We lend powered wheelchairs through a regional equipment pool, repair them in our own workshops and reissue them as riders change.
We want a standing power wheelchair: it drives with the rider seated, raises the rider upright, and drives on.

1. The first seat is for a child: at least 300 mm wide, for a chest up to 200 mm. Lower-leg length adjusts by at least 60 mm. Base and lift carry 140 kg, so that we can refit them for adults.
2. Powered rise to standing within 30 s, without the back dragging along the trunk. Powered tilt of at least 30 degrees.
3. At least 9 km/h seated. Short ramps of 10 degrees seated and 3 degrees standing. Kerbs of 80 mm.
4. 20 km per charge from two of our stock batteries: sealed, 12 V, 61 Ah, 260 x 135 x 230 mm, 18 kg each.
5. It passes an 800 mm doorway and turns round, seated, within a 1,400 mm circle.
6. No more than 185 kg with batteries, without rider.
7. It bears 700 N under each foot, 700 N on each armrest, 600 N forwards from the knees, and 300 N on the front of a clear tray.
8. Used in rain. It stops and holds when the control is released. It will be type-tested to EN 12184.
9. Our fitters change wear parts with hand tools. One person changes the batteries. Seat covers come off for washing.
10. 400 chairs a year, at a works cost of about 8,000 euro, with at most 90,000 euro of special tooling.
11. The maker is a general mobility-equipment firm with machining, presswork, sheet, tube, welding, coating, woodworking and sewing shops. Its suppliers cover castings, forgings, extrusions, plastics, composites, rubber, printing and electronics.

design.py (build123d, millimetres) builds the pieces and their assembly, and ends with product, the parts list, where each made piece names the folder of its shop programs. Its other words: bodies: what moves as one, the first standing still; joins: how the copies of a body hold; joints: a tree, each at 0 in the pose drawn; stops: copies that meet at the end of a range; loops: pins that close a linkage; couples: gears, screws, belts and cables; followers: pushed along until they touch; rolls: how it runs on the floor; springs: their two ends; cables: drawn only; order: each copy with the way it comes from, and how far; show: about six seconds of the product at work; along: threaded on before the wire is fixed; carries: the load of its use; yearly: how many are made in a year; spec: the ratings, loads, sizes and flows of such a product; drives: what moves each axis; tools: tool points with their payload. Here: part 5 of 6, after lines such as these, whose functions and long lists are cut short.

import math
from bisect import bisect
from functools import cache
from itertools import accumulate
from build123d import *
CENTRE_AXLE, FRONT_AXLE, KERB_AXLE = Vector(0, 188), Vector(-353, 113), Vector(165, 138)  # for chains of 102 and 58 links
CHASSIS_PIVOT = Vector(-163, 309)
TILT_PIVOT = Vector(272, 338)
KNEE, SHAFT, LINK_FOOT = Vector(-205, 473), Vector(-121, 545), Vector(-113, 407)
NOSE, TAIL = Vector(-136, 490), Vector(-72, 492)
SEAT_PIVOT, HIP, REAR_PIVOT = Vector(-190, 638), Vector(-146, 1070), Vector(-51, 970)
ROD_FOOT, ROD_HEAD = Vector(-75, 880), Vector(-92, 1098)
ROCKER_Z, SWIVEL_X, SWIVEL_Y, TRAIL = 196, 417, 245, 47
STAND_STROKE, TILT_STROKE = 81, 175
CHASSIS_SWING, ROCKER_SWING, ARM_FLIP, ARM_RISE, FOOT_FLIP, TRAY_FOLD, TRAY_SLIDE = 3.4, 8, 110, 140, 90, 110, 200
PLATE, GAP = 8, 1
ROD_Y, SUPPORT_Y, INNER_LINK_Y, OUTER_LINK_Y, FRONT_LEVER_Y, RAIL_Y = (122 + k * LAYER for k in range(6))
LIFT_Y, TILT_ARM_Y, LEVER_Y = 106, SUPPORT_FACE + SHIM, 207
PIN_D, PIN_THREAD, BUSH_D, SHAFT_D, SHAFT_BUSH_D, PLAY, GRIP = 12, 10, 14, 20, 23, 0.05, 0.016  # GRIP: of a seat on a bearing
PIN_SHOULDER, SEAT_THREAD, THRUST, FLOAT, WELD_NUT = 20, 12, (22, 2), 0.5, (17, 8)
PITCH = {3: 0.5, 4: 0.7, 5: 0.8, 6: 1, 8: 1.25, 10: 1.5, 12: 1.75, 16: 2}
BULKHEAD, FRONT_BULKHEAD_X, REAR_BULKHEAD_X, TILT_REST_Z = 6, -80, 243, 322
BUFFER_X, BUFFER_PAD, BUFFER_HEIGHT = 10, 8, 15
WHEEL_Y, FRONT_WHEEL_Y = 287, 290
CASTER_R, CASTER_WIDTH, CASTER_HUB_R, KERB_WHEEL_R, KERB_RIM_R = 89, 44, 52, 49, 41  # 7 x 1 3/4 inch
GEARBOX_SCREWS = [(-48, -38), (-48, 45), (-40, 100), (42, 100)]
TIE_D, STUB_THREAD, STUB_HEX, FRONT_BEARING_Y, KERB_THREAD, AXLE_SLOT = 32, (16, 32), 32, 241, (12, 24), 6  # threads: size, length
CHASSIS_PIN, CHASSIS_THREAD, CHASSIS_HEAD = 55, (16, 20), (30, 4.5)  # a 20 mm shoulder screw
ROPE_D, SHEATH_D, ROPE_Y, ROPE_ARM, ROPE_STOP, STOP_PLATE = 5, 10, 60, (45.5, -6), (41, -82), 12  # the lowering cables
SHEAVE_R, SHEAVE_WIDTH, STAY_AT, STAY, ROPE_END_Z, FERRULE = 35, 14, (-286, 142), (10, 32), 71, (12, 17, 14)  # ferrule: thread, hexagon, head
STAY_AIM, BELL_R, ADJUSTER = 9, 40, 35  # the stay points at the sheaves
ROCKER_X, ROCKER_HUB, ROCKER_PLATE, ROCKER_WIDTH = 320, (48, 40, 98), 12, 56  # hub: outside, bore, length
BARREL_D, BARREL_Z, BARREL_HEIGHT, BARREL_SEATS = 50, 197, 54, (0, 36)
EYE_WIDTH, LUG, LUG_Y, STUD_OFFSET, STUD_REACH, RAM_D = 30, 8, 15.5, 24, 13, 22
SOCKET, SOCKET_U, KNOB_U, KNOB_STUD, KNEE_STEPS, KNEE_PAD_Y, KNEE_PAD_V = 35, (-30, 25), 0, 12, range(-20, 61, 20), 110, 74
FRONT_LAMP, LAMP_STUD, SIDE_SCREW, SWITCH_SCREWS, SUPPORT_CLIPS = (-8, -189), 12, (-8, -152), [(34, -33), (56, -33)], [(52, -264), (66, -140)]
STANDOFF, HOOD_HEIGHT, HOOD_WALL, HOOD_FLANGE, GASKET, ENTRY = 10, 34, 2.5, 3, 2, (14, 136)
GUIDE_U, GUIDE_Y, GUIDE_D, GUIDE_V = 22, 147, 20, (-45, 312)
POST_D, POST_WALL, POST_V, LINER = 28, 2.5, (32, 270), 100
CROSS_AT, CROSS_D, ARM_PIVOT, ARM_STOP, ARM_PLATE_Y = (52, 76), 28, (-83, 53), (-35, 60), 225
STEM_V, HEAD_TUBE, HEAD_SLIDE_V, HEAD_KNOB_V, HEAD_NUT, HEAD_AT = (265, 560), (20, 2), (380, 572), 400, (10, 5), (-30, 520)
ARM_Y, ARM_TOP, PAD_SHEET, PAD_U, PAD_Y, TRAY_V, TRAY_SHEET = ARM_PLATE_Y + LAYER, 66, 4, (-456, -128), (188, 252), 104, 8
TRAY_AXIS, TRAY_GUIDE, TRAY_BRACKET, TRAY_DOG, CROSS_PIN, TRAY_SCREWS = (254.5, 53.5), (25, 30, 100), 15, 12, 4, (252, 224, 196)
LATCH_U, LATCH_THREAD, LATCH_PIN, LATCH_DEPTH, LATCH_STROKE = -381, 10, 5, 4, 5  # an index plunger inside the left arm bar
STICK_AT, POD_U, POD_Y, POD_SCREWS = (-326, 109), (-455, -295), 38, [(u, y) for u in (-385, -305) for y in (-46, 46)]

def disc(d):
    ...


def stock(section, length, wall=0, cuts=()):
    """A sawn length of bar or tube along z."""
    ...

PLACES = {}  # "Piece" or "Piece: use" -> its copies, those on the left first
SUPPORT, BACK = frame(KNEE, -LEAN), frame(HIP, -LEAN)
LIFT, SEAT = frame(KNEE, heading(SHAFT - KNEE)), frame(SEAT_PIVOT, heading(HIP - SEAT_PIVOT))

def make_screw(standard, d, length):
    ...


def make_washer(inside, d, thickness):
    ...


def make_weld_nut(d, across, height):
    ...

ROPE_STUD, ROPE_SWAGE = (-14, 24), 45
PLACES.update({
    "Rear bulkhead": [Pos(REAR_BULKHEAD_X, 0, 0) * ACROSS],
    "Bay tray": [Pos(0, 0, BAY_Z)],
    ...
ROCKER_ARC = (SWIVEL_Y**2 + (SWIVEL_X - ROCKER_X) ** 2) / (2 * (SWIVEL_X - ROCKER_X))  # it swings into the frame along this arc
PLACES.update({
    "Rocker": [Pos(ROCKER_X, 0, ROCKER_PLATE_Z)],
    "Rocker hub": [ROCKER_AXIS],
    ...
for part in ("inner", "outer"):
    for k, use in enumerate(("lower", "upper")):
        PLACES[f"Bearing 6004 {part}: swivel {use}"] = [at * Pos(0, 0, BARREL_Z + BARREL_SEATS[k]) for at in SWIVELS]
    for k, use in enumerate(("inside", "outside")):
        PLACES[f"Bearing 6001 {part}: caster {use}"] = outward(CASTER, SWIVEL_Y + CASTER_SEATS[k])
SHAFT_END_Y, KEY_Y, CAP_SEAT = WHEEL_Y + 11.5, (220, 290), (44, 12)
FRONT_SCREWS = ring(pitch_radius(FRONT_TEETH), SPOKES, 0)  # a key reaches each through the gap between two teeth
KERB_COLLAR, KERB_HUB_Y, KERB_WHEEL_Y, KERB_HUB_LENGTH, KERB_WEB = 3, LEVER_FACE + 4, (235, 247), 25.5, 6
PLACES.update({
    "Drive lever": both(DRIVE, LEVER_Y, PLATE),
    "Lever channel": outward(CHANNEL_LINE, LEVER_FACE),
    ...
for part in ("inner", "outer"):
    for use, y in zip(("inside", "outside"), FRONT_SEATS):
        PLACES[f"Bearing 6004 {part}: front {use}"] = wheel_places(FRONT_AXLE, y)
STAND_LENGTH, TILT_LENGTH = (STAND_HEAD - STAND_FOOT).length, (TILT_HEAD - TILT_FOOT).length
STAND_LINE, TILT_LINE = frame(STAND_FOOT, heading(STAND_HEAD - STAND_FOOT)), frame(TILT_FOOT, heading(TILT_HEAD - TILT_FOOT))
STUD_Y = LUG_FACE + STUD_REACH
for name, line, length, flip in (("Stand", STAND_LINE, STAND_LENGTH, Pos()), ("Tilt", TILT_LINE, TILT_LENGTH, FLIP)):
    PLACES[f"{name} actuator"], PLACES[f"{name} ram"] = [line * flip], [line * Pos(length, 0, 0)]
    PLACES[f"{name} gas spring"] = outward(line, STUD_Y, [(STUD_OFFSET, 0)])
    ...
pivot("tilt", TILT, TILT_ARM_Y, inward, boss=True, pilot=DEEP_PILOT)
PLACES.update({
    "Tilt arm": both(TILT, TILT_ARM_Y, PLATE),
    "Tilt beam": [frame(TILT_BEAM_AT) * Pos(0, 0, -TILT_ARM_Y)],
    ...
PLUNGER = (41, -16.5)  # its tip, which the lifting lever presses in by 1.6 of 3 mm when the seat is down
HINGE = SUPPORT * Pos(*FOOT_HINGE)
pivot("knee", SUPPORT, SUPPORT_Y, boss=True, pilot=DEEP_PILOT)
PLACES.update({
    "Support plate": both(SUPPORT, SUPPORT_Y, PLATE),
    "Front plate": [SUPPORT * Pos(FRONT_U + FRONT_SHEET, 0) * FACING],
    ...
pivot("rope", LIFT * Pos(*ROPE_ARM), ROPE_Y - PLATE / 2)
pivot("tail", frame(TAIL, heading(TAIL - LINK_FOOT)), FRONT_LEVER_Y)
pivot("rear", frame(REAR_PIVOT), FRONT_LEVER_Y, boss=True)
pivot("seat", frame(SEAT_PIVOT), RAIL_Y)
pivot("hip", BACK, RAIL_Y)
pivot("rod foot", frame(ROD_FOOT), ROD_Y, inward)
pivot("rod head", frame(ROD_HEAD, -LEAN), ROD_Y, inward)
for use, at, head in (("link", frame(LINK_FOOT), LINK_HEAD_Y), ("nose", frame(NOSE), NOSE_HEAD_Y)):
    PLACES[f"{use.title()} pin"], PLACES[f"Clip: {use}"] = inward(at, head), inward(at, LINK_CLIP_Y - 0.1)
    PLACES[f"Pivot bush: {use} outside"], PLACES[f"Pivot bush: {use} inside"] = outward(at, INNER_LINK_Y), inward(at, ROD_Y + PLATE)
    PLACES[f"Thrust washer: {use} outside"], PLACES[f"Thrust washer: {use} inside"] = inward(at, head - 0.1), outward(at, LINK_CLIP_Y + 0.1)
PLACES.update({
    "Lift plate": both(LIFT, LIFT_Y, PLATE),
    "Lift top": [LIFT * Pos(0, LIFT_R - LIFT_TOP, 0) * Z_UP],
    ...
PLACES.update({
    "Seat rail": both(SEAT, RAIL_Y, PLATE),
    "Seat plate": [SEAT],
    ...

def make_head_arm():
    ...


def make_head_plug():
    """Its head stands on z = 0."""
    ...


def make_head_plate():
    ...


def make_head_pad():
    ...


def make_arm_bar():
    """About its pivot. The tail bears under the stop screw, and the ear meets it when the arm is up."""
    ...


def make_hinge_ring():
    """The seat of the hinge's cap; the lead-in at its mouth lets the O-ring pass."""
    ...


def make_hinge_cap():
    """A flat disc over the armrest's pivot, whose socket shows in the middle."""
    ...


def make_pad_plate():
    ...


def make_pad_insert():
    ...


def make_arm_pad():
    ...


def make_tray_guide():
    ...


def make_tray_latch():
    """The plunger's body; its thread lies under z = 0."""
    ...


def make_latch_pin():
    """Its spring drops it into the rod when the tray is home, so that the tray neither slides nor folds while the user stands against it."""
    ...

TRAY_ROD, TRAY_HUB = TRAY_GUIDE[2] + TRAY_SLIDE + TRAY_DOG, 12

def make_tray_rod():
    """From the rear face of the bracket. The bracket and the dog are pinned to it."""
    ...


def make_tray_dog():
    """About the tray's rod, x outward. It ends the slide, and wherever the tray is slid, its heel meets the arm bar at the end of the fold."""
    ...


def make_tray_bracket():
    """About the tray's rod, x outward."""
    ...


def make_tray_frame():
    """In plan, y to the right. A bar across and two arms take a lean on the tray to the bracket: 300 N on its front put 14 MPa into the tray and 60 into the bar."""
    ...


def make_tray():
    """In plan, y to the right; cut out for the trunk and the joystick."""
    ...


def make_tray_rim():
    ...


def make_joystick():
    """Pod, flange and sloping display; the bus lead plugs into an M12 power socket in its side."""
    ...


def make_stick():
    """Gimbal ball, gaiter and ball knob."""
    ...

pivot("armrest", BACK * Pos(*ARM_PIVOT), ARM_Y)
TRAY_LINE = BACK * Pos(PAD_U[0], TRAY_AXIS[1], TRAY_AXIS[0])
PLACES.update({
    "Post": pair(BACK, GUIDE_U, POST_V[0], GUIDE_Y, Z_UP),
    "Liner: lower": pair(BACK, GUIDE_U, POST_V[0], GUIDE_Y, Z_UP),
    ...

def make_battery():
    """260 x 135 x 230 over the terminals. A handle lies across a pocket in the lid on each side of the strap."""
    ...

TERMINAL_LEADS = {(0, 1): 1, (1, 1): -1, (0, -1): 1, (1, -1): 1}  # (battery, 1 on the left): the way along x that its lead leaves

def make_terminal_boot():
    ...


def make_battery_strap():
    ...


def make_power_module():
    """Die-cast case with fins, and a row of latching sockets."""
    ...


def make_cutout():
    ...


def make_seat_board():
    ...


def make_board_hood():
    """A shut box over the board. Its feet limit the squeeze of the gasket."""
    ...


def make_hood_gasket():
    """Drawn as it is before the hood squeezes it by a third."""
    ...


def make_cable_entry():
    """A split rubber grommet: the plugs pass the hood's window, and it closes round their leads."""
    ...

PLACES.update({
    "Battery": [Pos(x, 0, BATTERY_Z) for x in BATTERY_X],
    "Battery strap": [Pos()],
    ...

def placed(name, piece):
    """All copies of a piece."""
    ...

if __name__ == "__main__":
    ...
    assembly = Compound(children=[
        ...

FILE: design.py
        *placed("Head nut", make_weld_nut(6, *HEAD_NUT)),  # Head nut
        *placed("Head plug", make_head_plug()),  # Head plug
        *placed("Head arm", make_head_arm()),  # Head arm
        *placed("Head plate", make_head_plate()),  # Head plate
        *placed("Head pad", make_head_pad()),  # Head pad
        *placed("Arm bar", make_arm_bar()),  # Arm bar
        *placed("Hinge ring", make_hinge_ring()),  # Hinge ring
        *placed("Hinge cap", make_hinge_cap()),  # Hinge cap
        *placed("Pad plate", make_pad_plate()),  # Pad plate
        *placed("Arm pad", make_arm_pad()),  # Arm pad
        *placed("Pad insert", make_pad_insert()),  # Pad insert
        *placed("Tray guide", make_tray_guide()),  # Tray guide
        *placed("Friction screw", make_screw("ISO4026", 6, 8)),  # Friction screw
        *placed("Tray latch", make_tray_latch()),  # Tray latch
        *placed("Latch pin", make_latch_pin()),  # Latch pin
        *placed("Tray rod", make_tray_rod()),  # Tray rod
        *placed("Tray dog", make_tray_dog()),  # Tray dog
        *placed("Tray pin", stock(disc(CROSS_PIN), 2 * TRAY_HUB)),  # Tray pin
        *placed("Tray bracket", make_tray_bracket()),  # Tray bracket
        *placed("Tray frame", make_tray_frame()),  # Tray frame
        *placed("Countersunk screw M6x20", make_screw("ISO10642", 6, 20)),  # Countersunk screw M6x20
        *placed("Tray", make_tray()),  # Tray
        *placed("Button screw M5x16", make_screw("ISO7380", 5, 16)),  # Button screw M5x16
        *placed("Tray rim", make_tray_rim()),  # Tray rim
        *placed("Joystick", make_joystick()),  # Joystick
        *placed("Stick", make_stick()),  # Stick
        *placed("Battery", make_battery()),  # Battery
        *placed("Battery strap", make_battery_strap()),  # Battery strap
        *placed("Terminal boot", make_terminal_boot()),  # Terminal boot
        *placed("Power module", make_power_module()),  # Power module
        *placed("Cutout", make_cutout()),  # Cutout
        *placed("Button screw M4x8", make_screw("ISO7380", 4, 8)),  # Button screw M4x8
        *placed("Standoff", make_washer(3, 4.2, STANDOFF)),  # Standoff
        *placed("Seat board", make_seat_board()),  # Seat board
        *placed("Board hood", make_board_hood()),  # Board hood
        *placed("Hood gasket", make_hood_gasket()),  # Hood gasket
        *placed("Cable entry", make_cable_entry()),  # Cable entry
    ])


# ---- The product: names of copies, and short ways to list them
LEFT, RIGHT = 0, 1
HAND = ("left", "right")
X, Y, Z = Vector(1, 0, 0), Vector(0, 1, 0), Vector(0, 0, 1)


def entries(key, side=None):
    """(name, place) of each copy listed under a key, or under all uses of a piece; of one side, if given."""
    piece, number, found = key.partition(":")[0], 0, []
    for listed, places in PLACES.items():
        if listed.partition(":")[0] == piece:
            these = [(f"{piece}-{number + k + 1}", at) for k, at in enumerate(places)]
            number, half = number + len(places), len(places) // 2
            if key in (listed, piece):
                found += these if side is None or not half else (these[:half], these[half:])[side]
    return found


def copies(*keys, side=None):
    return [name for key in keys for name, _ in entries(key, side)]


def one(key, side=None):
    return copies(key, side=side)[0]


def point(base, *at):
    return [round(v, 3) for v in (base * Pos(*at)).position]


def way(base, *direction):
    return [round(v, 5) for v in (base * Pos(*direction)).position - base.position]


def join(kind, keys, host):
    """Each copy under the keys is joined to the host on its side."""
    return [list(pair) for pair in dict.fromkeys((name, one(host, side), kind) for key in keys for side in (LEFT, RIGHT) for name in copies(key, side=side))]


def put(key, direction=None, travel=60, side=None):
    keys = [key] if isinstance(key, str) else key
    step = {"put": [name for k in keys for name in ([k] if k[0] == "@" else copies(k, side=side))]}
    return [{**step, "from": list(direction), "travel": travel} if direction else step]


def lead(key, *moves):
    """It takes several straight moves, given from its place outward."""
    return [{"put": copies(key), "path": [list(move) for move in moves]}]


def fit(*keys, side=None, along=(0, 0, 1), travel=45):
    """Each copy comes along an axis of its own, as a screw does."""
    steps = {}
    for key in keys:
        for name, at in entries(key, side):
            steps.setdefault((key, tuple(way(at, *along))), []).append(name)
    return [{"put": names, "from": list(direction), "travel": travel} for (_, direction), names in steps.items()]


def out(side):
    return Y * (2 * side - 1)


def sides(*keys, travel=45):
    return [step for key in keys for side in (LEFT, RIGHT) for step in put(key, out(side), travel, side)]


def group(name, *steps, come, travel=80):
    """A subassembly is built aside and then put in."""
    return [{"group": name, "steps": [step for some in steps for step in some]}, *put("@" + name, come, travel)]


def bushed(key, *bushes, way_in=1, more=lambda side: []):
    """A link on each side gets its bushes, and goes on from outside (or inside)."""
    return [step for side in (LEFT, RIGHT) for step in group(f"{HAND[side]} {key.lower()}", put(key, side=side), more(side), fit(*bushes, side=side, along=(0, 0, -1), travel=15), come=out(side) * way_in, travel=50)]


def bearing(size, use, direction, side):
    return put([f"Bearing {size} {ring}: {use}" for ring in ("inner", "outer")], direction, 40, side)


def hinge(name, on, moves, at, axis=Y, **more):
    return {"name": name, "type": "hinge", "on": on, "moves": moves, "at": list(at), "axis": list(axis), **more}


def spot(at, y=0):
    return [at.X, y, at.Y]


def made(material, finish, *names, **more):
    return {name: {"folder": name.lower().replace(" ", "_"), "material": material, "finish": finish, **more} for name in names}


def bought(what, finish, material, grams, *names, **more):
    return {name: {"bought": what, "finish": finish, "material": material, "grams": grams, **more} for name in names}


def thread(male, d, start, end):
    return {"male": male, "d": d, "pitch": PITCH[d], "from": list(start), "to": list(end)}


BLACK, RED, ZINC, FOAM = "#17181a paint", "#e02a1c plastic", "zinc steel", "#1c1d20 plastic"
S235, S355, ALLOY, FREE_CUTTING = "mild steel S235", "structural steel S355", "alloy steel 42CrMo4", "free-cutting steel 11SMnPb30"
SHEET_ALUMINIUM, BAR_ALUMINIUM = "aluminium 5052-H32", "aluminium 6061-T6"
GEARMOTOR = "geared DC motor 24 V 350 W 3750 rpm, 120 A for 10 s, helical-bevel 25:1, with 24 V parking brake"
BELT = "lap belt 50 mm with buckle and sewn-on anchor plates"
JOYSTICK = "Hall joystick module 24 V with display, on/off key with a hard-wired contact, XLR charging socket 12 A and L-coded M12 socket 16 A"
PLUNGER_UNIT = "spring-loaded index plunger M10, hardened pin 5, stroke 5"
STANDARDS = {"Button": "ISO7380", "Cap": "ISO4762", "Countersunk": "ISO10642"}
# Every screw and nut goes on with thread locker, or is a lock nut.
pieces = {
    **made(S355, "#4c4f55 paint", "Side tube", "Seam sleeve", "Tail tube left", "Tail tube right"),
    **made(S235, BLACK, "Rear bulkhead", "Bay tray", "Bay wall", "Front bulkhead", "Shelf", "Bay rib", "Lever channel", "Rocker boss", "Buffer pad", "Rocker hub", "Barrel", "Rocker stay"),
    **made(S235, BLACK, "Chain guard left", "Chain guard right", "Lower guard left", "Lower guard right", "Switch holder", "Tilt head lug", "Rest pad", "Front plate", "Stand foot lug", "Foot spacer", "Socket bracket", "Knee socket", "Knee sleeve", "Liner keeper"),
    **made(S235, BLACK, "Knee tube", "Knee plate", "Rope lug", "Stand head lug", "Lever beam", "Lever boss", "Ear", "Ear cap", "Arm plate", "Head slide", "Head arm", "Head plate", "Hinge ring", "Pad plate", "Tray guide", "Lateral plate"),
    **made(S355, BLACK, "Tilt boss", "Chassis boss", "Pivot boss", "Tilt foot lug", "Sheath stay", "Spring rod", "Spring pin", "Rocker", "Swivel stem", "Caster axle", "Drive lever", "Tilt arm", "Support plate", "Foot bracket left", "Foot bracket right"),
    **made(S355, BLACK, "Lift plate", "Knee shaft", "Main shaft", "Lever nose", "Lever tail", "Inner link", "Outer link", "Front lever", "Back rod", "Seat rail", "Arm bar", "Rear lever", "Guide foot", "Guide eye", "Back tube", "Arm clamp", "Ear clamp"),
    **made(S355, BLACK, "Fork left", "Fork right", "Rope stop", "Lift top", "Foot tube"),
    **made(S355, "blackened steel", "Lever tie", "Post", "Post lug"), **made(S235, "blackened steel", "Lower ear", "Head stem"), **made(ALLOY, "blackened steel", "Guide bar"),  # black zinc, since liners, clamps and sheaves run on it
    **made(ALLOY, ZINC, "Front stub", threads=[thread(True, STUB_THREAD[0], (0, 0, 0), (0, 0, -STUB_THREAD[1]))]),
    **made(ALLOY, ZINC, "Kerb pin", threads=[thread(True, KERB_THREAD[0], (0, 0, 0), (0, 0, -KERB_THREAD[1]))]),
    **made(S235, "#66727e paint", "Tilt beam"),
    **made(S235, ZINC, "Guard spacer", "Fender spacer", "Support shim", "Centre ring", "Front ring", "Battery strap", "Rocker sleeve", "Knee insert", "Pad insert"),
    **made("steel C45", "blackened steel", "Drive sprocket", "Front sprocket", "Kerb sprocket", "Sprocket hub", "Tray rod"),
    **made(S355, "blackened steel", "Tray dog"),
    **made("steel C45", ZINC, "Actuator pin", "Link pin", "Nose pin", "Foot rod"),
    **made(FREE_CUTTING, ZINC, "Axle washer", "Swivel spacer", "Caster spacer", "Front spacer"),
    **made(SHEET_ALUMINIUM, BLACK, "Footplate left", "Footplate right", "Seat plate", "Guard plate"),
    **made(SHEET_ALUMINIUM, "#34373b paint", "Back shell"),
    **made(BAR_ALUMINIUM, "#26282b paint", "Shaft cap", "Housing cap", "Guard bar", "Tray bracket", "Tray frame", "Kerb wheel"),
    **made(BAR_ALUMINIUM, "aluminium", "Head clamp", "Switch block"),
    **made("aluminium A356", BLACK, "Centre rim", "Front rim"),
    **made("acetal (POM)", "#1b1c1e plastic", "Rope sheave", "Hub cap", "Hinge cap", "Shaft spacer"),
    **made("ABS", RED, "Battery cover", "Fender left", "Fender right", "Fender cheek"),  # the sheet has an acrylic skin against the sun
    **made("ABS", "#17181a plastic", "Front panel", "Board hood"),
    **made("PC", "clear", "Tray"), **made("acrylic", "clear", "Tray rim"),
    **made("rubber EPDM", "#40444e plastic", "Mat left", "Mat right"),
    **made("rubber CR", "black rubber", "Kerb tyre"),
    **made("foam", FOAM, "Seat cushion", "Back cushion", "Guard pad left", "Guard pad right", "Lateral pad", "Head pad", "Arm pad", "Knee pad"),
    **made("fabric", "#202124 plastic", "Seat cover", "Cover nose", "Seat base", "Back cover", "Back base", "Lateral cover", "Lateral hem"),
    **made("FR4", "green", "Seat board"),
    **{name: {"bought": f"{STANDARDS[name.split()[0]]} {name.split()[2]}", "finish": "blackened steel"} for name in {key.partition(":")[0] for key in PLACES} if name.split()[0] in STANDARDS and name.split()[1] == "screw"},
    **{f"Bearing {size} {ring}": {"bought": f"BEARING {size}"} for size in (6001, 6004) for ring in ("inner", "outer")},
    **{f"Washer M{d}": {"bought": f"ISO7089 M{d}"} for d in (4, 5, 8, 12)}, **{f"Nut M{d}": {"bought": f"ISO4032 M{d}"} for d in (8, 12)},
    "Support bolt": {"bought": "ISO7380 M10x25", "finish": "blackened steel"}, "Rocker bolt": {"bought": "ISO4762 M16x140"}, "Axle bolt": {"bought": "ISO4017 M8x16"}, "Stop screw": {"bought": "ISO4762 M8x8"}, "Friction screw": {"bought": "ISO4026 M6x8"},  # it has a nylon tip
    "Clip": {"bought": "DIN6799 9"}, "Standoff": {"bought": "STANDOFF M3x10"}, "Adjuster nut": {"bought": "ISO4035 M12"}, "Lock nut": {"bought": "ISO7040 M5"}, "Cap ring": {"bought": "ORING 40x2"},
    "Tie pin": {"bought": "ISO2338 4x40"}, "Tray pin": {"bought": "ISO2338 4x24"}, "Guide pin": {"bought": "ISO2338 4x30"},
    **bought("wide washer ISO 7093, 8.4 x 24", ZINC, "steel", 6, "Wide washer M8"),
    **bought("wide washer ISO 7093, 6.4 x 18", ZINC, "steel", 3, "Wide washer M6"),
    **bought("polymer thrust washer 12 x 22 x 2", "black plastic", "acetal (POM)", 1, "Thrust washer"),
    **bought("square weld nut DIN 928, M10", BLACK, "steel", 13, "Weld nut", threads=[thread(False, PIN_THREAD, (0, 0, 0), (0, 0, WELD_NUT[1]))]),
    **bought("square weld nut DIN 928, M6", BLACK, "steel", 3, "Head nut", threads=[thread(False, 6, (0, 0, 0), (0, 0, HEAD_NUT[1]))]),
    **bought("flanged dry bush 12 x 14 x 8, steel-backed PTFE", "#3c3c38 paint", "steel", 4, "Pivot bush"),
    **bought("flanged dry bush 20 x 23 x 8, steel-backed PTFE", "#3c3c38 paint", "steel", 8, "Shaft bush"),
    **bought("dry liner bush 20 x 23 x 100", "#d8d2b0 plastic", "PA6", 10, "Liner"),
    **bought("dry liner bush 22 x 24 x 20", "#d8d2b0 plastic", "PA6", 1.3, "Socket liner"),
    **bought("dry liner bush 22 x 24 x 80", "#d8d2b0 plastic", "PA6", 5, "Sleeve liner"),
    **bought("low-head shoulder screw 12 x 20, M10 x 8, class 12.9", "blackened steel", "steel", 31, "Pivot pin", threads=[thread(True, PIN_THREAD, (0, 0, 0), (0, 0, -WELD_NUT[1]))]),
    **bought("low-head shoulder screw 20 x 55, M16 x 20, class 12.9", "blackened steel", "steel", 185, "Chassis pin", threads=[thread(True, CHASSIS_THREAD[0], (0, 0, 0), (0, 0, -CHASSIS_THREAD[1]))]),
    **bought("flanged dry bush 20 x 23 x 12, steel-backed PTFE", "#3c3c38 paint", "steel", 11, "Chassis bush"),

    **bought("parallel key DIN 6885, 6 x 6 x 70", "steel", "steel", 20, "Key"),
    **bought("rubber buffer 30 x 15 with M8 stud", "black rubber", "rubber", 20, "Buffer", threads=[thread(True, 8, (0, 0, 0), (0, 0, 0.5 - BUFFER_PAD))]),
    **bought("polyurethane buffer 30 x 20, 90 Shore A, with M8 stud", "black rubber", "rubber", 25, "Seat buffer", threads=[thread(True, 8, (0, 0, 0), (0, 0, 0.5 - BUFFER_PAD))]),
    **bought("tension spring 6 x 46 with eye plugs, 26 N/mm, 1400 N", ZINC, "spring steel", 380, "Return spring"),
    **bought("rubber torsion bush 16 x 40 x 48", "black rubber", "steel", 95, "Rubber bush", "Rubber bush core"),
    **bought("control cable adjuster M12 x 35 for a 10 mm conduit, with a lined bell mouth", ZINC, "steel", 38, "Rope adjuster", threads=[thread(True, FERRULE[0], (0, 0, 0), (0, 0, ADJUSTER))]),
    **bought("screw-in ferrule M12 x 10 for a 10 mm conduit, with a lined bell mouth", ZINC, "steel", 24, "Sheath stop", threads=[thread(True, FERRULE[0], (0, 0, 0), (0, 0, STAY[0]))]),
    **bought("solid thimble for 5 mm rope, bore 14", ZINC, "steel", 24, "Rope thimble"),
    **bought("swaged stud M8 for 5 mm rope", ZINC, "steel", 33, "Rope nipple", threads=[thread(True, 8, (0, 0, ROPE_STUD[1]), (0, 0, ROPE_STUD[0] - BULKHEAD))]),
    **bought("tube plug 50 x 20 x 2.5 with a cable slot", "black plastic", "HDPE", 4, "Beam plug"),
    **bought("cable tie with a fir-tree foot 4.8", "black plastic", "PA6", 1, "Cable clip"),
    **bought("battery terminal boot 18", "black rubber", "rubber", 5, "Terminal boot"),
    **bought("self-adhesive hook-and-loop pad 40 x 14 on foam", "black rubber", "foam", 2, "Cover tape"),
    **bought("hook-and-loop tape 50 x 300, the hook side self-adhesive", "black plastic", "PA6", 12, "Cushion tape"),
    **bought("rubber edge trim for 3 mm sheet, cut to length", "black rubber", "rubber", 12, "Edge trim"),
    **bought("coil zip 30 x 420", "black plastic", "PA6", 12, "Seat zip"),
    **bought("coil zip 30 x 310", "black plastic", "PA6", 9, "Back zip"),
    **bought("half of a chest strap 25 mm, with an eyelet and its half of the buckle", "#1a1b1e plastic", "polyester webbing", 45, "Chest strap"),
    **bought("blind rivet nut M5", ZINC, "steel", 2, "Rivet nut", threads=[thread(False, 5, (0, 0, -4), (0, 0, -9.5))]),
    **bought("closed-cell EPDM sealing tape 5.5 x 3, cut to length", "black rubber", "foam", 2, "Hood gasket"),
    **bought("split multi-cable entry grommet 136 x 14, IP54", "black rubber", "rubber", 20, "Cable entry"),
    **bought("tube plug 50 x 4", "black plastic", "HDPE", 6, "Barrel cap"),
    **bought("domed blanking plug for a 22 mm hole", "black plastic", "HDPE", 2, "Lever cap"),
    **bought("tube plug 40 x 2.5", "black plastic", "HDPE", 5, "Side tube plug"),
    **bought("tube plug 22 x 2", "black plastic", "HDPE", 2, "Knee tube plug"),
    **bought("tube plug 20 x 20 x 2", "black plastic", "HDPE", 2, "Head plug"),
    **bought("hub cap for a 28 mm bore", "#35363c plastic", "HDPE", 4, "Caster cap"),
    **bought("caster wheel 7 x 1 3/4 inch", "#35363c plastic", "PA6", 170, "Caster hub"),
    **bought("caster wheel 7 x 1 3/4 inch", "#a87c3e plastic", "rubber", 520, "Caster tyre"),
    **bought("solid tyre 3.00-8", "#a9a8a0 plastic", "rubber", 3000, "Centre tyre"),
    **bought("solid tyre 2.80/2.50-4", "#a9a8a0 plastic", "rubber", 1200, "Front tyre"),
    **bought("roller chain 06B-1, 102 links, riveted endless", "blackened steel", "steel", 400, "Front chain"),
    **bought("roller chain 06B-1, 58 links, riveted endless", "blackened steel", "steel", 227, "Kerb chain"),
    **bought(GEARMOTOR, BLACK, "aluminium", 7200, "Gearmotor left", "Gearmotor right", threads=[thread(False, 8, (*p, 0), (*p, -16)) for p in GEARBOX_SCREWS]),
    **bought(GEARMOTOR, "steel", "steel", 400, "Drive shaft", threads=[thread(False, 8, (0, 0, SHAFT_END_Y - LEVER_Y), (0, 0, SHAFT_END_Y - LEVER_Y - 20))]),
    **bought(GEARMOTOR, ZINC, "steel", 20, "Release arm"),
    **bought("ball knob 26 with M6 stud", "black plastic", "PA6", 14, "Knob", threads=[thread(True, 6, (0, 0, KNOB_STUD), (0, 0, 0))]),
    **bought("clamping lever with M6 stud", "#3a3c40 plastic", "zinc", 45, "Clamp lever", threads=[thread(True, 6, (0, 0, 0), (0, 0, -16))]),
    **bought(PLUNGER_UNIT, "blackened steel", "steel", 10, "Tray latch", threads=[thread(True, LATCH_THREAD, (0, 0, 0), (0, 0, -PLATE))]),
    **bought(PLUNGER_UNIT, "black plastic", "steel", 8, "Latch pin"),
    **bought("LED indicator 24 V 1 W", "#b9bcc2 plastic", "PC", 9, "Lamp", threads=[thread(True, LAMP_STUD, (0, 0, 0), (0, 0, -PLATE))]),
    **bought("LED indicator 24 V 1 W", "#f0a020 plastic", "PC", 1, "Lamp lens"),
    **bought("amber reflector 74 x 30 with M6 stud", "#e87a10 plastic", "acrylic", 20, "Reflector", threads=[thread(True, 6, (0, 0, 0), (0, 0, -PLATE))]),
    **bought(BELT, "#1a1b1e plastic", "polyester webbing", 260, "Belt"),
    **bought(BELT, "blackened steel", "steel", 55, "Belt plate"),
    **bought("sealed microswitch 24 V 1 A", "black plastic", "PBT", 7, "Limit switch"),
    **bought("sealed microswitch 24 V 1 A", "red plastic", "PBT", 0.2, "Switch plunger"),
    **bought("split rubber grommet 18 x 12", "black rubber", "rubber", 3, "Grommet"),
    **bought("split cable bush 7.5 x 18 x 8", "black plastic", "PA6", 2, "Cable bush"),
    **bought(JOYSTICK, "#202226 plastic", "PC-ABS", 620, "Joystick"),
    **bought(JOYSTICK, "black plastic", "PC-ABS", 40, "Stick"),
    **bought("sealed lead battery 12 V 61 Ah with lifting handles", "#55585c plastic", "ABS", 18000, "Battery"),
    **bought("wheelchair power module 24 V, 2 x 120 A bridges with motor current foldback, 2 brake outputs, bus limited to 10 A, for charging too", "#202226 paint", "aluminium", 1200, "Power module"),
    **bought("thermal circuit breaker 24 V 80 A", "black plastic", "PBT", 90, "Cutout"),
}
pieces["Gearmotor right"]["threads"] = [thread(False, 8, (*p, 0), (*p, 16)) for p in GEARBOX_SCREWS]
pieces["Lever tie"]["threads"] = [thread(False, STUB_THREAD[0], (0, 0, z), (0, 0, z + way_in * (STUB_THREAD[1] - PLATE + 4))) for z, way_in in ((0, 1), (2 * LEVER_Y, -1))]
for name, newtons, stroke, spring_stroke, grams in (("Stand", 10000, STAND_STROKE, 100, 2600), ("Tilt", 5000, TILT_STROKE, 190, 2300)):
    actuator, spring = f"linear actuator 24 V 120 W, {newtons} N, {stroke} stroke, self-locking, with end switches", f"gas spring 8/18, 600 N, {spring_stroke} stroke, with ball joints"
    pieces.update(bought(actuator, BLACK, "aluminium", grams, f"{name} actuator") | bought(actuator, "stainless steel", "steel", 450, f"{name} ram"))
    pieces.update(bought(spring, BLACK, "steel", 170, f"{name} gas spring") | bought(spring, "chrome", "steel", 80, f"{name} gas rod"))
    pieces.update(bought(spring, ZINC, "steel", 12, f"{name} ball stud", threads=[thread(True, 8, (0, 0, -STUD_REACH), (0, 0, -STUD_REACH - LUG))]))


def pins(*uses):
    """The pin of each of these pivots, with its washer and nut."""
    return [key for use in uses for piece in ("Pivot pin", "Thrust washer", "Weld nut") if (key := f"{piece}: {use}") in PLACES]


def link_pin(use):
    return [f"{use.title()} pin", f"Clip: {use}", f"Thrust washer: {use} outside", f"Thrust washer: {use} inside"]


bodies = {
    "frame": copies("Bay tray"),
    "rocker": copies("Rocker", "Rocker hub", "Rubber bush", "Barrel", "Barrel cap", "Bearing 6004 outer: swivel lower", "Bearing 6004 outer: swivel upper"),
    "levers": copies("Drive lever", "Lever channel", "Pivot boss", "Lever cap", "Front stub", "Spring pin", "Lever tie", "Tie pin", "Gearmotor left", "Gearmotor right", "Release arm", "Button screw M8x20: gearbox", "Chassis bush", "Front chain", "Kerb chain",
                     "Kerb pin", "Washer M12", "Nut M12", "Clip: kerb", "Guard spacer", "Chain guard left", "Chain guard right", "Lower guard left", "Lower guard right", "Button screw M6x40: chain guard", "Front spacer", "Axle washer: front", "Axle bolt",
                     "Bearing 6004 inner: front inside", "Bearing 6004 inner: front outside", "Fender left", "Fender right", "Fender cheek", "Fender spacer", "Button screw M5x35", "Button screw M5x45", "Lock nut: fender"),
    "support": copies("Tilt arm", "Tilt beam", "Tilt head lug", "Rest pad", "Seat buffer", "Pivot bush: tilt", "Support shim", "Support bolt", "Weld nut: support", "Tilt ball stud: head", "Actuator pin: tilt head", "Clip: tilt head",
                      "Stand ball stud: foot", "Actuator pin: stand foot", "Clip: stand foot", "Support plate", "Pivot bush: knee", *link_pin("link"), "Front plate", "Front panel", "Button screw M5x8: panel", "Button screw M5x8: support",
                      "Rope stop", "Rope adjuster", "Adjuster nut", "Foot tube", "Stand foot lug", "Foot bracket left", "Foot bracket right", "Countersunk screw M8x16: foot", "Foot rod", "Foot spacer", "Wide washer M6: foot", "Button screw M6x12: foot",
                      "Socket bracket", "Knee socket", "Knee sleeve", "Socket liner", "Sleeve liner", "Liner keeper", "Button screw M3x8", "Knob: knee", "Knee tube", "Knee tube plug", "Knee plate", "Knee insert", "Knee pad", "Button screw M6x8",
                      "Lamp: front", "Lamp lens: front", "Limit switch", "Switch block", "Switch holder", "Cap screw M3x40", "Cable clip: support", "Standoff", "Seat board", "Board hood", "Hood gasket", "Cable entry", "Washer M4", "Button screw M4x10: hood"),
    "lifting lever": copies("Lift plate", "Lift top", "Knee shaft", "Rope lug", "Rope thimble", "Pivot bush: rope", *pins("rope", "knee"), "Main shaft", "Stand head lug", "Shaft spacer", "Shaft cap", "Countersunk screw M8x16: shaft",
                            "Stand ball stud: head", "Actuator pin: stand head", "Clip: stand head"),
    "seat": copies("Seat rail", "Pivot bush: seat", "Pivot bush: hip", "Seat plate", "Button screw M6x10: seat", "Cable bush: seat", "Cushion tape: seat", "Seat base", "Seat cushion", "Seat cover", "Cover nose", "Seat zip", "Guard bar", "Countersunk screw M6x35", "Guard plate", "Guard pad left", "Guard pad right",
                   "Cap screw M6x35", "Clamp lever", "Reflector", "Belt", "Belt plate", "Button screw M8x16: belt"),
    "back": copies("Post", "Liner", "Post lug", *pins("rod head"), "Ear clamp", "Cap screw M6x25: ear", "Ear", "Lower ear", "Ear cap", "Back shell", "Edge trim", "Button screw M5x16: ear", "Lock nut: ear",
                   "Cushion tape: back", "Back base", "Back zip", "Back cushion", "Back cover", "Rivet nut", "Chest strap", "Button screw M5x12: chest", "Lateral cover", "Lateral hem", "Lateral plate", "Washer M5", "Button screw M5x10: lateral", "Lateral pad",
                   "Head clamp", "Button screw M5x12: headrest", "Knob: headrest", "Head stem", "Head slide", "Head nut", "Head plug", "Head arm", "Head plate", "Head pad"),
    "arm carrier": copies("Back tube", "Arm clamp", "Cap screw M6x25: arm", "Arm plate", "Button screw M5x8: housing", *pins("armrest"), "Housing cap", "Countersunk screw M8x20", "Stop screw"),
    "tray": copies("Tray rod", "Tray dog", "Tray pin", "Tray bracket", "Tray frame", "Countersunk screw M6x20", "Tray", "Button screw M5x16: tray", "Cable clip: tray", "Tray rim", "Joystick", "Button screw M4x12: joystick"),
    "stick": copies("Stick"),
    "latch pin": copies("Latch pin"),
    "plunger": copies("Switch plunger"),
    **{f"{name.lower()} {part}": copies(f"{name} {part}") for name in ("Stand", "Tilt") for part in ("actuator", "ram")},
}
SIDE_BODIES = {
    "fork": ["Fork {}", "Swivel stem", "Swivel spacer", "Axle washer: swivel", "Button screw M8x16: swivel", "Bearing 6004 inner: swivel lower", "Bearing 6004 inner: swivel upper",
             "Caster axle", "Caster spacer", "Washer M8: caster", "Button screw M8x16: caster", "Bearing 6001 inner"],
    "caster": ["Caster hub", "Caster tyre", "Caster cap", "Bearing 6001 outer"],
    "centre wheel": ["Drive shaft", "Key", "Sprocket hub", "Drive sprocket", "Button screw M6x12: kerb sprocket", "Button screw M6x12: drive sprocket", "Centre rim", "Centre tyre", "Centre ring", "Button screw M4x10: centre ring", "Wide washer M8", "Button screw M8x16: centre wheel", "Hub cap", "Cap ring: wheel"],
    "front wheel": ["Front rim", "Front tyre", "Front ring", "Button screw M4x10: front ring", "Front sprocket", "Button screw M6x20: front sprocket", "Bearing 6004 outer: front inside", "Bearing 6004 outer: front outside"],
    "kerb wheel": ["Kerb sprocket", "Kerb wheel", "Kerb tyre", "Button screw M5x10: kerb wheel", "Pivot bush: kerb inside", "Pivot bush: kerb outside"],
    "sheave": ["Rope sheave"],
    "footplate": ["Footplate {}", "Mat {}"],
    "long lever": ["Lever nose", "Lever beam", "Lever tail", "Lever boss", "Beam plug: foot", "Beam plug: head", "Shaft bush: long lever", *link_pin("nose"), *pins("rear", "rod foot")],
    **{f"inner link {use}": [f"Inner link: {use}", f"Pivot bush: nose {use}", f"Pivot bush: link {use}"] for use in ("outside", "inside")},
    "outer link": ["Outer link", "Pivot bush: outer link", *pins("tail")],
    "front lever": ["Front lever", "Shaft bush: front lever", "Pivot bush: tail", *pins("seat")],
    "rear lever": ["Rear lever", "Guide foot", "Guide eye", "Guide bar", "Guide pin", "Pivot bush: rear", *pins("hip"), "Lamp: rear", "Lamp lens: rear"],
    "rod": ["Back rod", "Pivot bush: rod foot", "Pivot bush: rod head"],
    "armrest": ["Arm bar", "Pivot bush: armrest", "Hinge ring", "Hinge cap", "Cap ring: hinge", "Button screw M5x8: arm", "Pad plate", "Pad insert", "Arm pad", "Button screw M4x8: arm pad"],
    **{f"{name.lower()} gas {part}": [f"{name} gas {part}"] for name in ("Stand", "Tilt") for part in ("spring", "rod")},
}
for side, hand in enumerate(HAND):
    bodies.update({f"{hand} {body}": copies(*[key.format(hand) for key in keys], side=side) for body, keys in SIDE_BODIES.items()})
bodies["left armrest"] += copies("Tray guide", "Friction screw", "Tray latch")

NUT_CARRIERS = {"support": "Support plate", "rope": "Rope lug", "tail": "Outer link", "seat": "Front lever", "hip": "Rear lever", "rod foot": "Lever tail", "rod head": "Post lug", "armrest": "Arm plate"}
BUSH_CARRIERS = {"tilt": "Tilt arm", "knee": "Support plate", "rope": "Rope thimble", "outer link": "Outer link", "tail": "Front lever", "rear": "Rear lever", "seat": "Seat rail", "hip": "Seat rail",
                 "rod foot": "Back rod", "rod head": "Back rod", "armrest": "Arm bar", **{f"{end} {use}": f"Inner link: {use}" for end in ("link", "nose") for use in ("outside", "inside")}}
joins = [
    *join("weld", ["Rear bulkhead", "Bay wall", "Front bulkhead", "Buffer pad", "Spring rod"], "Bay tray"),
    *join("weld", ["Tail tube left", "Tail tube right", "Shelf", "Rocker boss"], "Rear bulkhead"),
    *join("weld", ["Side tube", "Tilt foot lug"], "Front bulkhead"),
    *join("weld", ["Tilt foot lug"], "Sheath stay"),
    *join("weld", ["Chassis boss", "Buffer pad", "Seam sleeve"], "Side tube"),
    *[[one(key, side), one(f"Tail tube {HAND[side]}"), "weld"] for key in ("Tilt boss", "Seam sleeve") for side in (LEFT, RIGHT)],
    *[[one(key, side), one(f"Fork {HAND[side]}"), "weld"] for key in ("Swivel stem", "Caster axle") for side in (LEFT, RIGHT)],
    *[[one("Fender cheek", side), one(f"Fender {HAND[side]}"), "glue"] for side in (LEFT, RIGHT)],
    *[[one(f"Mat {hand}"), one(f"Footplate {hand}"), "glue"] for hand in HAND],
    *[[one(f"Guard pad {HAND[side]}"), one("Guard plate", side), "glue"] for side in (LEFT, RIGHT)],
    *join("press", ["Side tube plug"], "Side tube"),
    *join("snap", ["Lever cap"], "Drive lever"),
    *[[plug, one("Knee tube"), "press"] for plug in copies("Knee tube plug")],
    *[pair for host in ("Front bulkhead", "Bay wall") for pair in join("weld", ["Bay rib"], host)],
    *join("weld", ["Tail tube left", "Tail tube right"], "Rocker stay"),
    *join("glue", ["Cover tape"], "Shelf"),
    *join("rests", ["Battery cover"], "Bay tray"),  # the hook-and-loop pads hold it there
    *[[boot, copies("Battery")[k], "press"] for boot, (k, _) in zip(copies("Terminal boot"), TERMINAL_LEADS)],
    *[[clip, one(host), "press"] for use, host in (("shelf", "Shelf"), ("support", "Support plate"), ("tray", "Tray frame")) for clip in copies(f"Cable clip: {use}")],
    *join("press", ["Beam plug: foot", "Beam plug: head"], "Lever beam"),
    *join("press", ["Pivot bush: kerb inside", "Pivot bush: kerb outside"], "Kerb sprocket"),
    *join("overmould", ["Kerb tyre"], "Kerb wheel"),
    *join("press", ["Cap ring: wheel"], "Hub cap"),
    *[pair for host in ("Hinge cap", "Hinge ring") for pair in join("press", ["Cap ring: hinge"], host)],
    *join("weld", ["Knee plate"], "Knee tube"),
    *join("weld", ["Rope lug"], "Lift top"),
    *join("weld", ["Rope stop"], "Support plate"),
    *join("rests", ["Battery"], "Bay tray"),
    *join("press", ["Grommet"], "Shelf"),
    [one("Cable bush: seat"), one("Seat rail"), "press"],
    *join("weld", ["Rocker hub", "Barrel"], "Rocker"),
    *join("press", ["Rubber bush"], "Rocker hub"),
    *join("press", ["Barrel cap", "Bearing 6004 outer: swivel lower", "Bearing 6004 outer: swivel upper"], "Barrel"),
    *join("press", ["Bearing 6001 outer", "Caster cap"], "Caster hub"),
    *join("press", ["Bearing 6004 outer: front inside"], "Front sprocket"),
    *join("press", ["Bearing 6004 outer: front outside", "Front tyre"], "Front rim"),
    *join("press", ["Centre tyre", "Cap ring: wheel"], "Centre rim"),
    *join("weld", ["Spring pin", "Pivot boss", "Lever channel"], "Drive lever"),
    *join("weld", ["Pivot boss"], "Lever channel"),
    *join("press", ["Chassis bush: inside", "Chassis bush: outside"], "Pivot boss"),
    *join("press", ["Tie pin"], "Lever tie"),
    *join("weld", ["Tilt arm", "Tilt head lug", "Rest pad"], "Tilt beam"),
    *join("weld", ["Front plate", "Foot tube", "Socket bracket"], "Support plate"),
    *join("weld", ["Stand foot lug"], "Foot tube"),
    *join("weld", ["Socket bracket", "Knee sleeve"], "Knee socket"),
    *join("glue", ["Socket liner"], "Knee socket"),
    *join("glue", ["Sleeve liner"], "Knee sleeve"),
    *join("weld", ["Rope stop"], "Front plate"),
    *join("press", ["Standoff"], "Front plate"),
    *join("glue", ["Hood gasket"], "Front plate"),
    *join("snap", ["Cable entry"], "Board hood"),
    *join("weld", ["Lift top", "Knee shaft", "Main shaft"], "Lift plate"),
    *join("weld", ["Stand head lug"], "Main shaft"),
    *join("weld", ["Lever nose", "Lever tail"], "Lever beam"),
    *join("weld", ["Lever boss"], "Lever tail"),
    *join("weld", ["Guide foot", "Guide eye"], "Rear lever"),
    *join("press", ["Guide pin"], "Guide foot"),
    *join("weld", ["Post lug", "Lower ear"], "Post"),
    *join("weld", ["Ear"], "Ear clamp"),
    *join("clamp", ["Ear clamp"], "Post"),
    *join("weld", ["Arm clamp", "Arm plate"], "Back tube"),
    *join("glue", ["Liner"], "Post"),
    *join("weld", ["Head arm", "Head nut"], "Head slide"),
    *join("weld", ["Head plate"], "Head arm"),
    *join("press", ["Head plug"], "Head slide"),
    *join("weld", ["Hinge ring", "Pad plate"], "Arm bar"),
    [one("Tray guide"), one("Arm bar"), "weld"],
    *join("press", ["Tray pin"], "Tray rod"),
    *join("sew", ["Seat cover", "Cover nose", "Seat zip", "Cushion tape: seat"], "Seat base"), *join("sew", ["Cover nose"], "Seat cover"),
    *join("sew", ["Back cover", "Back zip", "Cushion tape: back"], "Back base"),
    *join("sew", ["Lateral hem"], "Lateral cover"),
    *join("press", ["Rivet nut"], "Back shell"),
    *[pair for piece, host in (("Knee pad", "Knee insert"), ("Cushion tape: seat", "Seat plate"), ("Cushion tape: back", "Back shell"), ("Edge trim", "Back shell"), ("Lateral pad: outside", "Lateral plate"), ("Lateral pad: inside", "Lateral plate"),
                               ("Head pad", "Head plate"), ("Arm pad", "Pad insert"), ("Tray rim", "Tray")) for pair in join("glue", [piece], host)],
    *[pair for use, host in NUT_CARRIERS.items() for pair in join("weld", [f"Weld nut: {use}"], host)],
    *[pair for use, host in BUSH_CARRIERS.items() for pair in join("press", [f"Pivot bush: {use}"], host)],
    *join("press", ["Shaft bush: long lever"], "Lever nose"),
    *join("press", ["Shaft bush: front lever"], "Front lever"),
]

BACK_U, BACK_V, SEAT_N = Vector(way(BACK, 1, 0, 0)), Vector(way(BACK, 0, 1, 0)), Vector(way(SEAT, 0, 1, 0))
LIFT_SWING, SHOW_ROLL = 41, 300
joints = [
    hinge("chassis", "frame", "levers", spot(CHASSIS_PIVOT), range=[0, CHASSIS_SWING]),
    hinge("rocker", "frame", "rocker", (ROCKER_X, 0, ROCKER_Z), X, range=[-ROCKER_SWING, ROCKER_SWING], holds_by="load"),  # the ground swings it, and its rubber bushes centre it and end its swing
    hinge("tilt", "frame", "support", spot(TILT_PIVOT)),
    hinge("lift", "support", "lifting lever", spot(KNEE)),
    hinge("seat", "left front lever", "seat", spot(SEAT_PIVOT)),
    {"name": "back slide", "type": "slide", "on": "left rear lever", "moves": "back", "at": point(BACK, GUIDE_U, POST_V[0], GUIDE_Y), "axis": list(BACK_V)},
    {"name": "arm height", "type": "slide", "on": "back", "moves": "arm carrier", "at": point(BACK, GUIDE_U, CROSS_AT[1], GUIDE_Y), "axis": list(BACK_V), "range": [0, ARM_RISE], "holds_by": [one("Arm clamp"), one("Post")]},
    {"name": "tray latch", "type": "slide", "on": "left armrest", "moves": "latch pin", "at": point(BACK, LATCH_U, TRAY_AXIS[1], ARM_Y), "axis": list(Y), "range": [0, LATCH_STROKE], "holds_by": copies("Tray latch", "Latch pin")},
    {"name": "tray", "type": "turn-slide", "on": "left armrest", "moves": "tray", "at": point(TRAY_LINE, 0, 0, 0), "axis": list(BACK_U), "range": {"slide": [-TRAY_SLIDE, 0], "turn": [0, TRAY_FOLD]},
     "after": {"tray latch": LATCH_STROKE, "tray.slide": -TRAY_SLIDE}, "holds_by": copies("Latch pin", "Tray rod")},
    {"name": "limit switch", "type": "slide", "on": "support", "moves": "plunger", "at": point(SUPPORT, *PLUNGER, LIFT_Y + 5), "axis": list(BACK_V), "range": [-3, 0]},
    {"name": "stick", "type": "ball", "on": "tray", "moves": "stick", "at": point(BACK, *STICK_AT, 0), "axis": list(BACK_V), "range": [-15, 15], "holds_by": copies("Joystick", "Stick")},
]
# Standing with 140 kg, each of a sheave's two strands pulls 1.45 kN, and the rope at its thimble 2.5 kN of the 16 at which it breaks.
loops, couples, stops = [], [{"follows": "chassis", "drive": "lift", "ratio": CHASSIS_SWING / LIFT_SWING, "cable": True}], []
stops += [{"joint": "arm height", "at": 0, "between": [one("Arm clamp"), one("Post lug")]}, {"joint": "arm height", "at": ARM_RISE, "between": [copies("Arm clamp")[1], one("Ear clamp")]},
          {"joint": "tray.slide", "at": -TRAY_SLIDE, "between": copies("Tray dog", "Tray guide")}, {"joint": "tray.turn", "at": TRAY_FOLD, "between": [one("Tray dog"), one("Arm bar")]}]
for name, base, top, line, length, stroke in (("stand", "support", "lifting lever", STAND_LINE, STAND_LENGTH, [-STAND_STROKE, 0]), ("tilt", "frame", "support", TILT_LINE, TILT_LENGTH, [0, TILT_STROKE])):
    slide = {"type": "slide", "axis": way(line, 1, 0, 0)}
    joints += [hinge(f"{name} actuator", base, f"{name} actuator", point(line, 0, 0, 0)), {"name": f"{name} stroke", "on": f"{name} actuator", "moves": f"{name} ram", "at": point(line, length, 0, 0), "range": stroke, **slide}]
    loops.append({"between": [f"{name} ram", top], "at": point(line, length, 0, 0), "axis": list(Y)})
    for hand, y in zip(HAND, (STUD_Y, -STUD_Y)):
        spring, rod, head = f"{hand} {name} gas spring", f"{hand} {name} gas rod", point(line, length - STUD_OFFSET, 0, y)
        joints += [hinge(spring, base, spring, point(line, STUD_OFFSET, 0, y)), {"name": rod, "on": spring, "moves": rod, "at": head, **slide}]
        loops.append({"between": [rod, top], "at": head, "axis": list(Y)})
for side, hand in enumerate(HAND):
    y, own = 2 * side - 1, lambda body: f"{hand} {body}"
    for body, on, at in (("centre wheel", "levers", spot(CENTRE_AXLE, y * WHEEL_Y)), ("front wheel", "levers", spot(FRONT_AXLE, y * FRONT_WHEEL_Y)), ("kerb wheel", "levers", spot(KERB_AXLE, y * KERB_WHEEL_Y[0])),
                         ("caster", own("fork"), (SWIVEL_X - TRAIL, y * SWIVEL_Y, CASTER_R)), ("long lever", "lifting lever", spot(SHAFT, y * SUPPORT_Y)), ("front lever", "lifting lever", spot(SHAFT, y * FRONT_LEVER_Y)),
                         ("inner link outside", "support", spot(LINK_FOOT, y * INNER_LINK_Y)), ("inner link inside", "support", spot(LINK_FOOT, y * ROD_Y)), ("outer link", "support", spot(LINK_FOOT, y * OUTER_LINK_Y)),
                         ("rear lever", own("long lever"), spot(REAR_PIVOT, y * FRONT_LEVER_Y)), ("rod", own("long lever"), spot(ROD_FOOT, y * ROD_Y)), ("sheave", "levers", spot(FRONT_AXLE, y * ROPE_Y))):
        joints.append(hinge(own(body), on, own(body), at))
    joints += [
        hinge(own("swivel"), "rocker", own("fork"), (SWIVEL_X, y * SWIVEL_Y, BARREL_Z), Z),
        hinge(own("footplate"), "support", own("footplate"), point(HINGE, 0, 0, -y * SUPPORT_Y), range=[0, FOOT_FLIP], holds_by="hand"),
        hinge(own("armrest"), "arm carrier", own("armrest"), point(BACK, *ARM_PIVOT, -y * ARM_Y), range=[0, ARM_FLIP], holds_by="hand", after={"tray latch": LATCH_STROKE, "tray.slide": -TRAY_SLIDE, "tray.turn": TRAY_FOLD}),
    ]
    closing = [(own("inner link outside"), own("long lever"), NOSE, INNER_LINK_Y), (own("inner link inside"), own("long lever"), NOSE, ROD_Y), (own("outer link"), own("front lever"), TAIL, FRONT_LEVER_Y),
               ("seat", own("rear lever"), HIP, RAIL_Y), (own("rod"), "back", ROD_HEAD, ROD_Y)]
    loops += [{"between": [a, b], "at": spot(at, y * layer), "axis": list(Y)} for a, b, at, layer in closing + [("seat", own("front lever"), SEAT_PIVOT, RAIL_Y)] * side]
    for wheel, use in (("Front", "front"), ("Kerb", "kerb")):
        couples.append({"follows": own(f"{use} wheel"), "drive": own("centre wheel"), "between": [one(f"{wheel} sprocket", side), one(f"Drive sprocket: {use}", side)], "belt": one(f"{wheel} chain", side)})
    stops += [{"joint": own("armrest"), "at": at, "between": [one("Arm bar", side), one("Stop screw", side)]} for at in (0, ARM_FLIP)]
    stops += [{"joint": own("footplate"), "at": 0, "between": [one(f"Footplate {hand}"), one(f"Foot bracket {hand}")]}, {"joint": own("footplate"), "at": FOOT_FLIP, "between": [one(f"Mat {hand}"), one("Front panel")]}]
    # The lowered seat lies on its buffers, and the actuator's end switch stops it there.
    stops.append({"joint": "stand stroke", "at": -STAND_STROKE, "between": [one("Lever beam", side), one("Seat buffer", side)]})
tree, reached = [], {"frame"}
while joints:  # each joint after the one that carries it
    ready = [joint for joint in joints if joint["on"] in reached]
    tree, joints, reached = tree + ready, [joint for joint in joints if joint not in ready], reached | {joint["moves"] for joint in ready}


def each_side(steps):
    return [step for side in (LEFT, RIGHT) for step in steps(side)]


def actuator_pin(use):
    return fit(f"Actuator pin: {use}", along=(0, 0, -1), travel=50) + fit(f"Clip: {use}", along=(-1, 0, 0), travel=17)


def gas_springs(name, clear, *away):
    return [{"put": copies(f"{name} gas spring", f"{name} gas rod", f"{name} ball stud", side=side), "path": [list(move) for move in (out(side) * clear, *away)]} for side in (LEFT, RIGHT)]


def pinned(*uses, travel=45):
    """The thrust washer and the pin of each of these pivots."""
    return fit(*[key for use in uses for piece in ("Thrust washer", "Pivot pin") if (key := f"{piece}: {use}") in PLACES], travel=travel)


def nut(use, side=None):
    return fit(f"Weld nut: {use}", side=side, along=(0, 0, -1), travel=15)


def inner_links(use, come):
    return each_side(lambda s: group(f"{HAND[s]} inner link {use}", put(f"Inner link: {use}", side=s), fit(f"Pivot bush: nose {use}", f"Pivot bush: link {use}", side=s, along=(0, 0, -1), travel=15), come=come(s), travel=45))


LIFT_N = Vector(way(LIFT, 0, 1, 0))
order = [
    # rear frame
    *put("Bay tray"), *put("Rear bulkhead", X), *put("Bay wall", Z, 220), *put("Bay rib", Z), *put("Front bulkhead", -X),
    *each_side(lambda s: group(f"{HAND[s]} side tube", put("Side tube", side=s), put("Seam sleeve", X, 50, s), put(f"Tail tube {HAND[s]}", X, 50), come=out(s), travel=160)),
    *fit("Tilt boss"), *sides("Chassis boss", travel=60), *put("Rocker boss", X), *put("Rocker stay", Z, 80), *put("Shelf", Z, 120), *put("Buffer pad", Z), *put("Spring rod", -Z), *put("Tilt foot lug", -X), *put("Sheath stay", -X),
    *put("Buffer", Z, 30), *fit("Side tube plug", travel=15), *fit("Grommet", "Sheath stop", along=(0, 0, -1), travel=15), *fit("Cable clip: shelf", "Cover tape", travel=15),
    *each_side(lambda s: group(f"{HAND[s]} rope end", put("Rope nipple", side=s), put("Nut M8: rope front", X, 30, s), come=-X, travel=30)), *put("Nut M8: rope rear", X, 20),
    # rocker and casters
    {"group": "rocker", "steps": [*put("Rocker"), *put("Rocker hub", -Z), *put("Barrel", Z), *[{"put": [bush, core], "from": list(X * way_in), "travel": 60} for bush, core, way_in in zip(copies("Rubber bush"), copies("Rubber bush core"), (-1, 1))]]},
    {"put": ["@rocker"], "turn": {"at": [ROCKER_X + ROCKER_ARC, 0, 0], "axis": list(Z), "angle": 90}, "from": list(-Y), "travel": 60},
    *fit("Rocker sleeve"), *fit("Rocker bolt", travel=150),
    *each_side(lambda s: [
        *bearing(6004, "swivel lower", -Z, s), *put("Swivel spacer", Z, 45, s), *bearing(6004, "swivel upper", Z, s),
        *group(f"{HAND[s]} fork", put(f"Fork {HAND[s]}"), fit("Swivel stem", "Caster axle", side=s), come=-Z),
        *fit("Axle washer: swivel", "Button screw M8x16: swivel", "Barrel cap", side=s),
        *group(f"{HAND[s]} caster", put(["Caster hub", "Caster tyre"], side=s), bearing(6001, "caster inside", -out(s), s), put("Caster spacer", out(s), 40, s), bearing(6001, "caster outside", out(s), s), come=out(s)),
        *fit("Washer M8: caster", "Button screw M8x16: caster", "Caster cap", side=s)]),
    # drive levers
    *each_side(lambda s: [
        *group(f"{HAND[s]} lever", put("Drive lever", side=s), fit("Spring pin", "Lever channel", "Pivot boss", "Lever cap", side=s), fit("Chassis bush", side=s, along=(0, 0, -1), travel=15), fit("Kerb pin", "Washer M12", "Nut M12", side=s),
               put([f"Gearmotor {HAND[s]}", "Drive shaft", "Release arm"], -out(s), 110, s), fit("Button screw M8x20: gearbox", side=s), put("Return spring", -out(s), 30, s), come=out(s), travel=100),
        *fit("Chassis pin", side=s, travel=80)]),
    *group("tie", put("Lever tie"), sides("Rope sheave", travel=170), fit("Tie pin"), come=-Z), *fit("Front stub"),
    # sprockets, chains and wheels; each chain is tensioned before its axle is tightened
    *fit("Key", along=(1, 0, 0)),
    *each_side(lambda s: [
        *group(f"{HAND[s]} sprockets", put("Sprocket hub", side=s), put("Drive sprocket: kerb", -out(s), 20, s), put("Drive sprocket: front", out(s), 30, s), fit("Button screw M6x12: kerb sprocket", "Button screw M6x12: drive sprocket", side=s), come=out(s), travel=100),
        *group(f"{HAND[s]} kerb wheel", put("Kerb wheel", side=s), put("Kerb tyre", out(s), 15, s), put("Kerb sprocket", -out(s), 20, s), fit("Button screw M5x10: kerb wheel", side=s), fit("Pivot bush: kerb inside", "Pivot bush: kerb outside", side=s, along=(0, 0, -1), travel=15), come=out(s)),
        {"put": copies("Clip: kerb", side=s), "path": [list(X * -16), list(out(s) * 20)]}, {"put": copies("Kerb chain", side=s), "in_place": "threaded"},
        *group(f"{HAND[s]} front wheel", put("Front rim", side=s), put("Front tyre", -out(s), 90, s), put("Front ring", -out(s), 50, s), fit("Button screw M4x10: front ring", side=s), bearing(6004, "front outside", -out(s), s), put("Front sprocket", -out(s), 40, s),
               [{"put": [screw], "path": [list(out(s) * -20.3), way(PLACES["Front sprocket"][s], x / 2, y / 2, 0)]} for screw, (x, y) in zip(copies("Button screw M6x20: front sprocket", side=s), FRONT_SCREWS)],
               put("Front spacer", -out(s), 70, s), bearing(6004, "front inside", -out(s), s), come=out(s), travel=100),
        *fit("Axle washer: front", "Axle bolt", side=s), {"put": copies("Front chain", side=s), "in_place": "threaded"},
        *fit("Guard spacer", side=s), *lead(f"Chain guard {HAND[s]}", out(s) * 8, Z * 70, X * 175, out(s) * 90), *put(f"Lower guard {HAND[s]}", -Z, 200), *fit("Button screw M6x40: chain guard", side=s),
        *put("Fender spacer: front", Z, 130, s), *fit("Fender spacer: rear", side=s), *group(f"{HAND[s]} fender", put(f"Fender {HAND[s]}"), put("Fender cheek", -out(s), 20, s), come=Z, travel=260),
        {"put": copies("Lock nut: fender", side=s), "path": [[130, 0, 35], list(out(s) * 100)]}, *fit("Button screw M5x35", "Button screw M5x45", side=s, travel=50),
        *group(f"{HAND[s]} centre wheel", put("Centre rim", side=s), put("Centre tyre", -out(s), 90, s), put("Centre ring", -out(s), 50, s), fit("Button screw M4x10: centre ring", side=s), come=out(s)),
        *fit("Wide washer M8", "Button screw M8x16: centre wheel", side=s), *group(f"{HAND[s]} hub cap", put("Hub cap", side=s), put("Cap ring: wheel", -out(s), 10, s), come=out(s), travel=20)]),
    # tilt
    *put(["Tilt actuator", "Tilt ram"], Z, 350), *actuator_pin("tilt foot"),
    *group("tilt frame", put("Tilt beam"), sides("Tilt arm"), put("Tilt head lug", -X), fit("Rest pad", "Seat buffer"), fit("Pivot bush: tilt", along=(0, 0, -1)), come=Z),
    *pinned("tilt", travel=35), *actuator_pin("tilt head"), *gas_springs("Tilt", 65, X * -30, Z * 350),
    # support
    *group("support", put("Foot tube"), sides("Stand foot lug", travel=130), sides("Support plate"), fit("Weld nut: support", travel=15), put("Front plate", -BACK_U), put("Rope stop", BACK_U), sides("Socket bracket"), put("Knee socket", BACK_V), fit("Knee sleeve"),
           fit("Socket liner", "Liner keeper", along=(0, 0, -1), travel=25), fit("Button screw M3x8: keeper"), fit("Sleeve liner", travel=90), fit("Pivot bush: knee", "Standoff", along=(0, 0, -1), travel=15),
           fit("Hood gasket", "Seat board", "Button screw M3x8: board", travel=150), group("hood", put("Board hood"), fit("Cable entry", travel=15), come=BACK_U, travel=170), fit("Washer M4", "Button screw M4x10: hood", travel=170),
           fit("Cable clip: support", travel=10),
           each_side(lambda s: group(f"{HAND[s]} adjuster", put("Rope adjuster", side=s), put("Adjuster nut: lower", BACK_V, 40, s), put("Adjuster nut: upper", BACK_V, 30, s), come=BACK_U, travel=40)),
           put("Switch block", Y, 20), put(["Limit switch", "Switch plunger"], Y, 20), put("Switch holder", -Y, 20), fit("Cap screw M3x40"), put(["Stand actuator", "Stand ram"], BACK_U, 120), actuator_pin("stand foot"),
           put("Front panel", -BACK_U, 30), fit("Button screw M5x8: panel"), fit("Foot bracket left", "Foot bracket right", "Countersunk screw M8x16: foot"),
           each_side(lambda s: [*put("Foot spacer", -BACK_V, 40, s), *group(f"{HAND[s]} footplate", put(f"Footplate {HAND[s]}"), fit(f"Mat {HAND[s]}"), come=-BACK_U, travel=200)]),
           put("Foot rod", -Y, 350), fit("Wide washer M6: foot", "Button screw M6x12: foot", travel=20), come=None)[:1],
    {"put": ["@support"], "path": [[0, 0, 30], [-350, 0, 0]]}, *[{"put": copies("Support shim", side=s), "path": [list(Z * 38), list(out(s) * 60)]} for s in (LEFT, RIGHT)], *fit("Support bolt", "Button screw M5x8: support"),
    # standing linkage
    *group("lifting lever", put("Main shaft"), sides("Stand head lug", "Lift plate", travel=170), put("Knee shaft", -Y, 270), fit("Lift top"), put("Rope lug", -LIFT_N), nut("rope"),
           each_side(lambda s: group(f"{HAND[s]} thimble", put("Rope thimble", side=s), fit("Pivot bush: rope", side=s, along=(0, 0, -1), travel=15), come=-LIFT_N, travel=40)), pinned("rope", travel=30), come=Z),
    *pinned("knee"), *actuator_pin("stand head"), *gas_springs("Stand", 45, BACK_U * 25, Vector(way(STAND_LINE, 450, 0, 0))),
    *bushed("Lever beam", "Shaft bush: long lever", more=lambda s: put("Lever nose", out(s), 30, s) + put("Lever tail", out(s), 30, s) + nut("rod foot", s) + fit("Lever boss", "Beam plug: foot", "Beam plug: head", side=s, travel=15)),
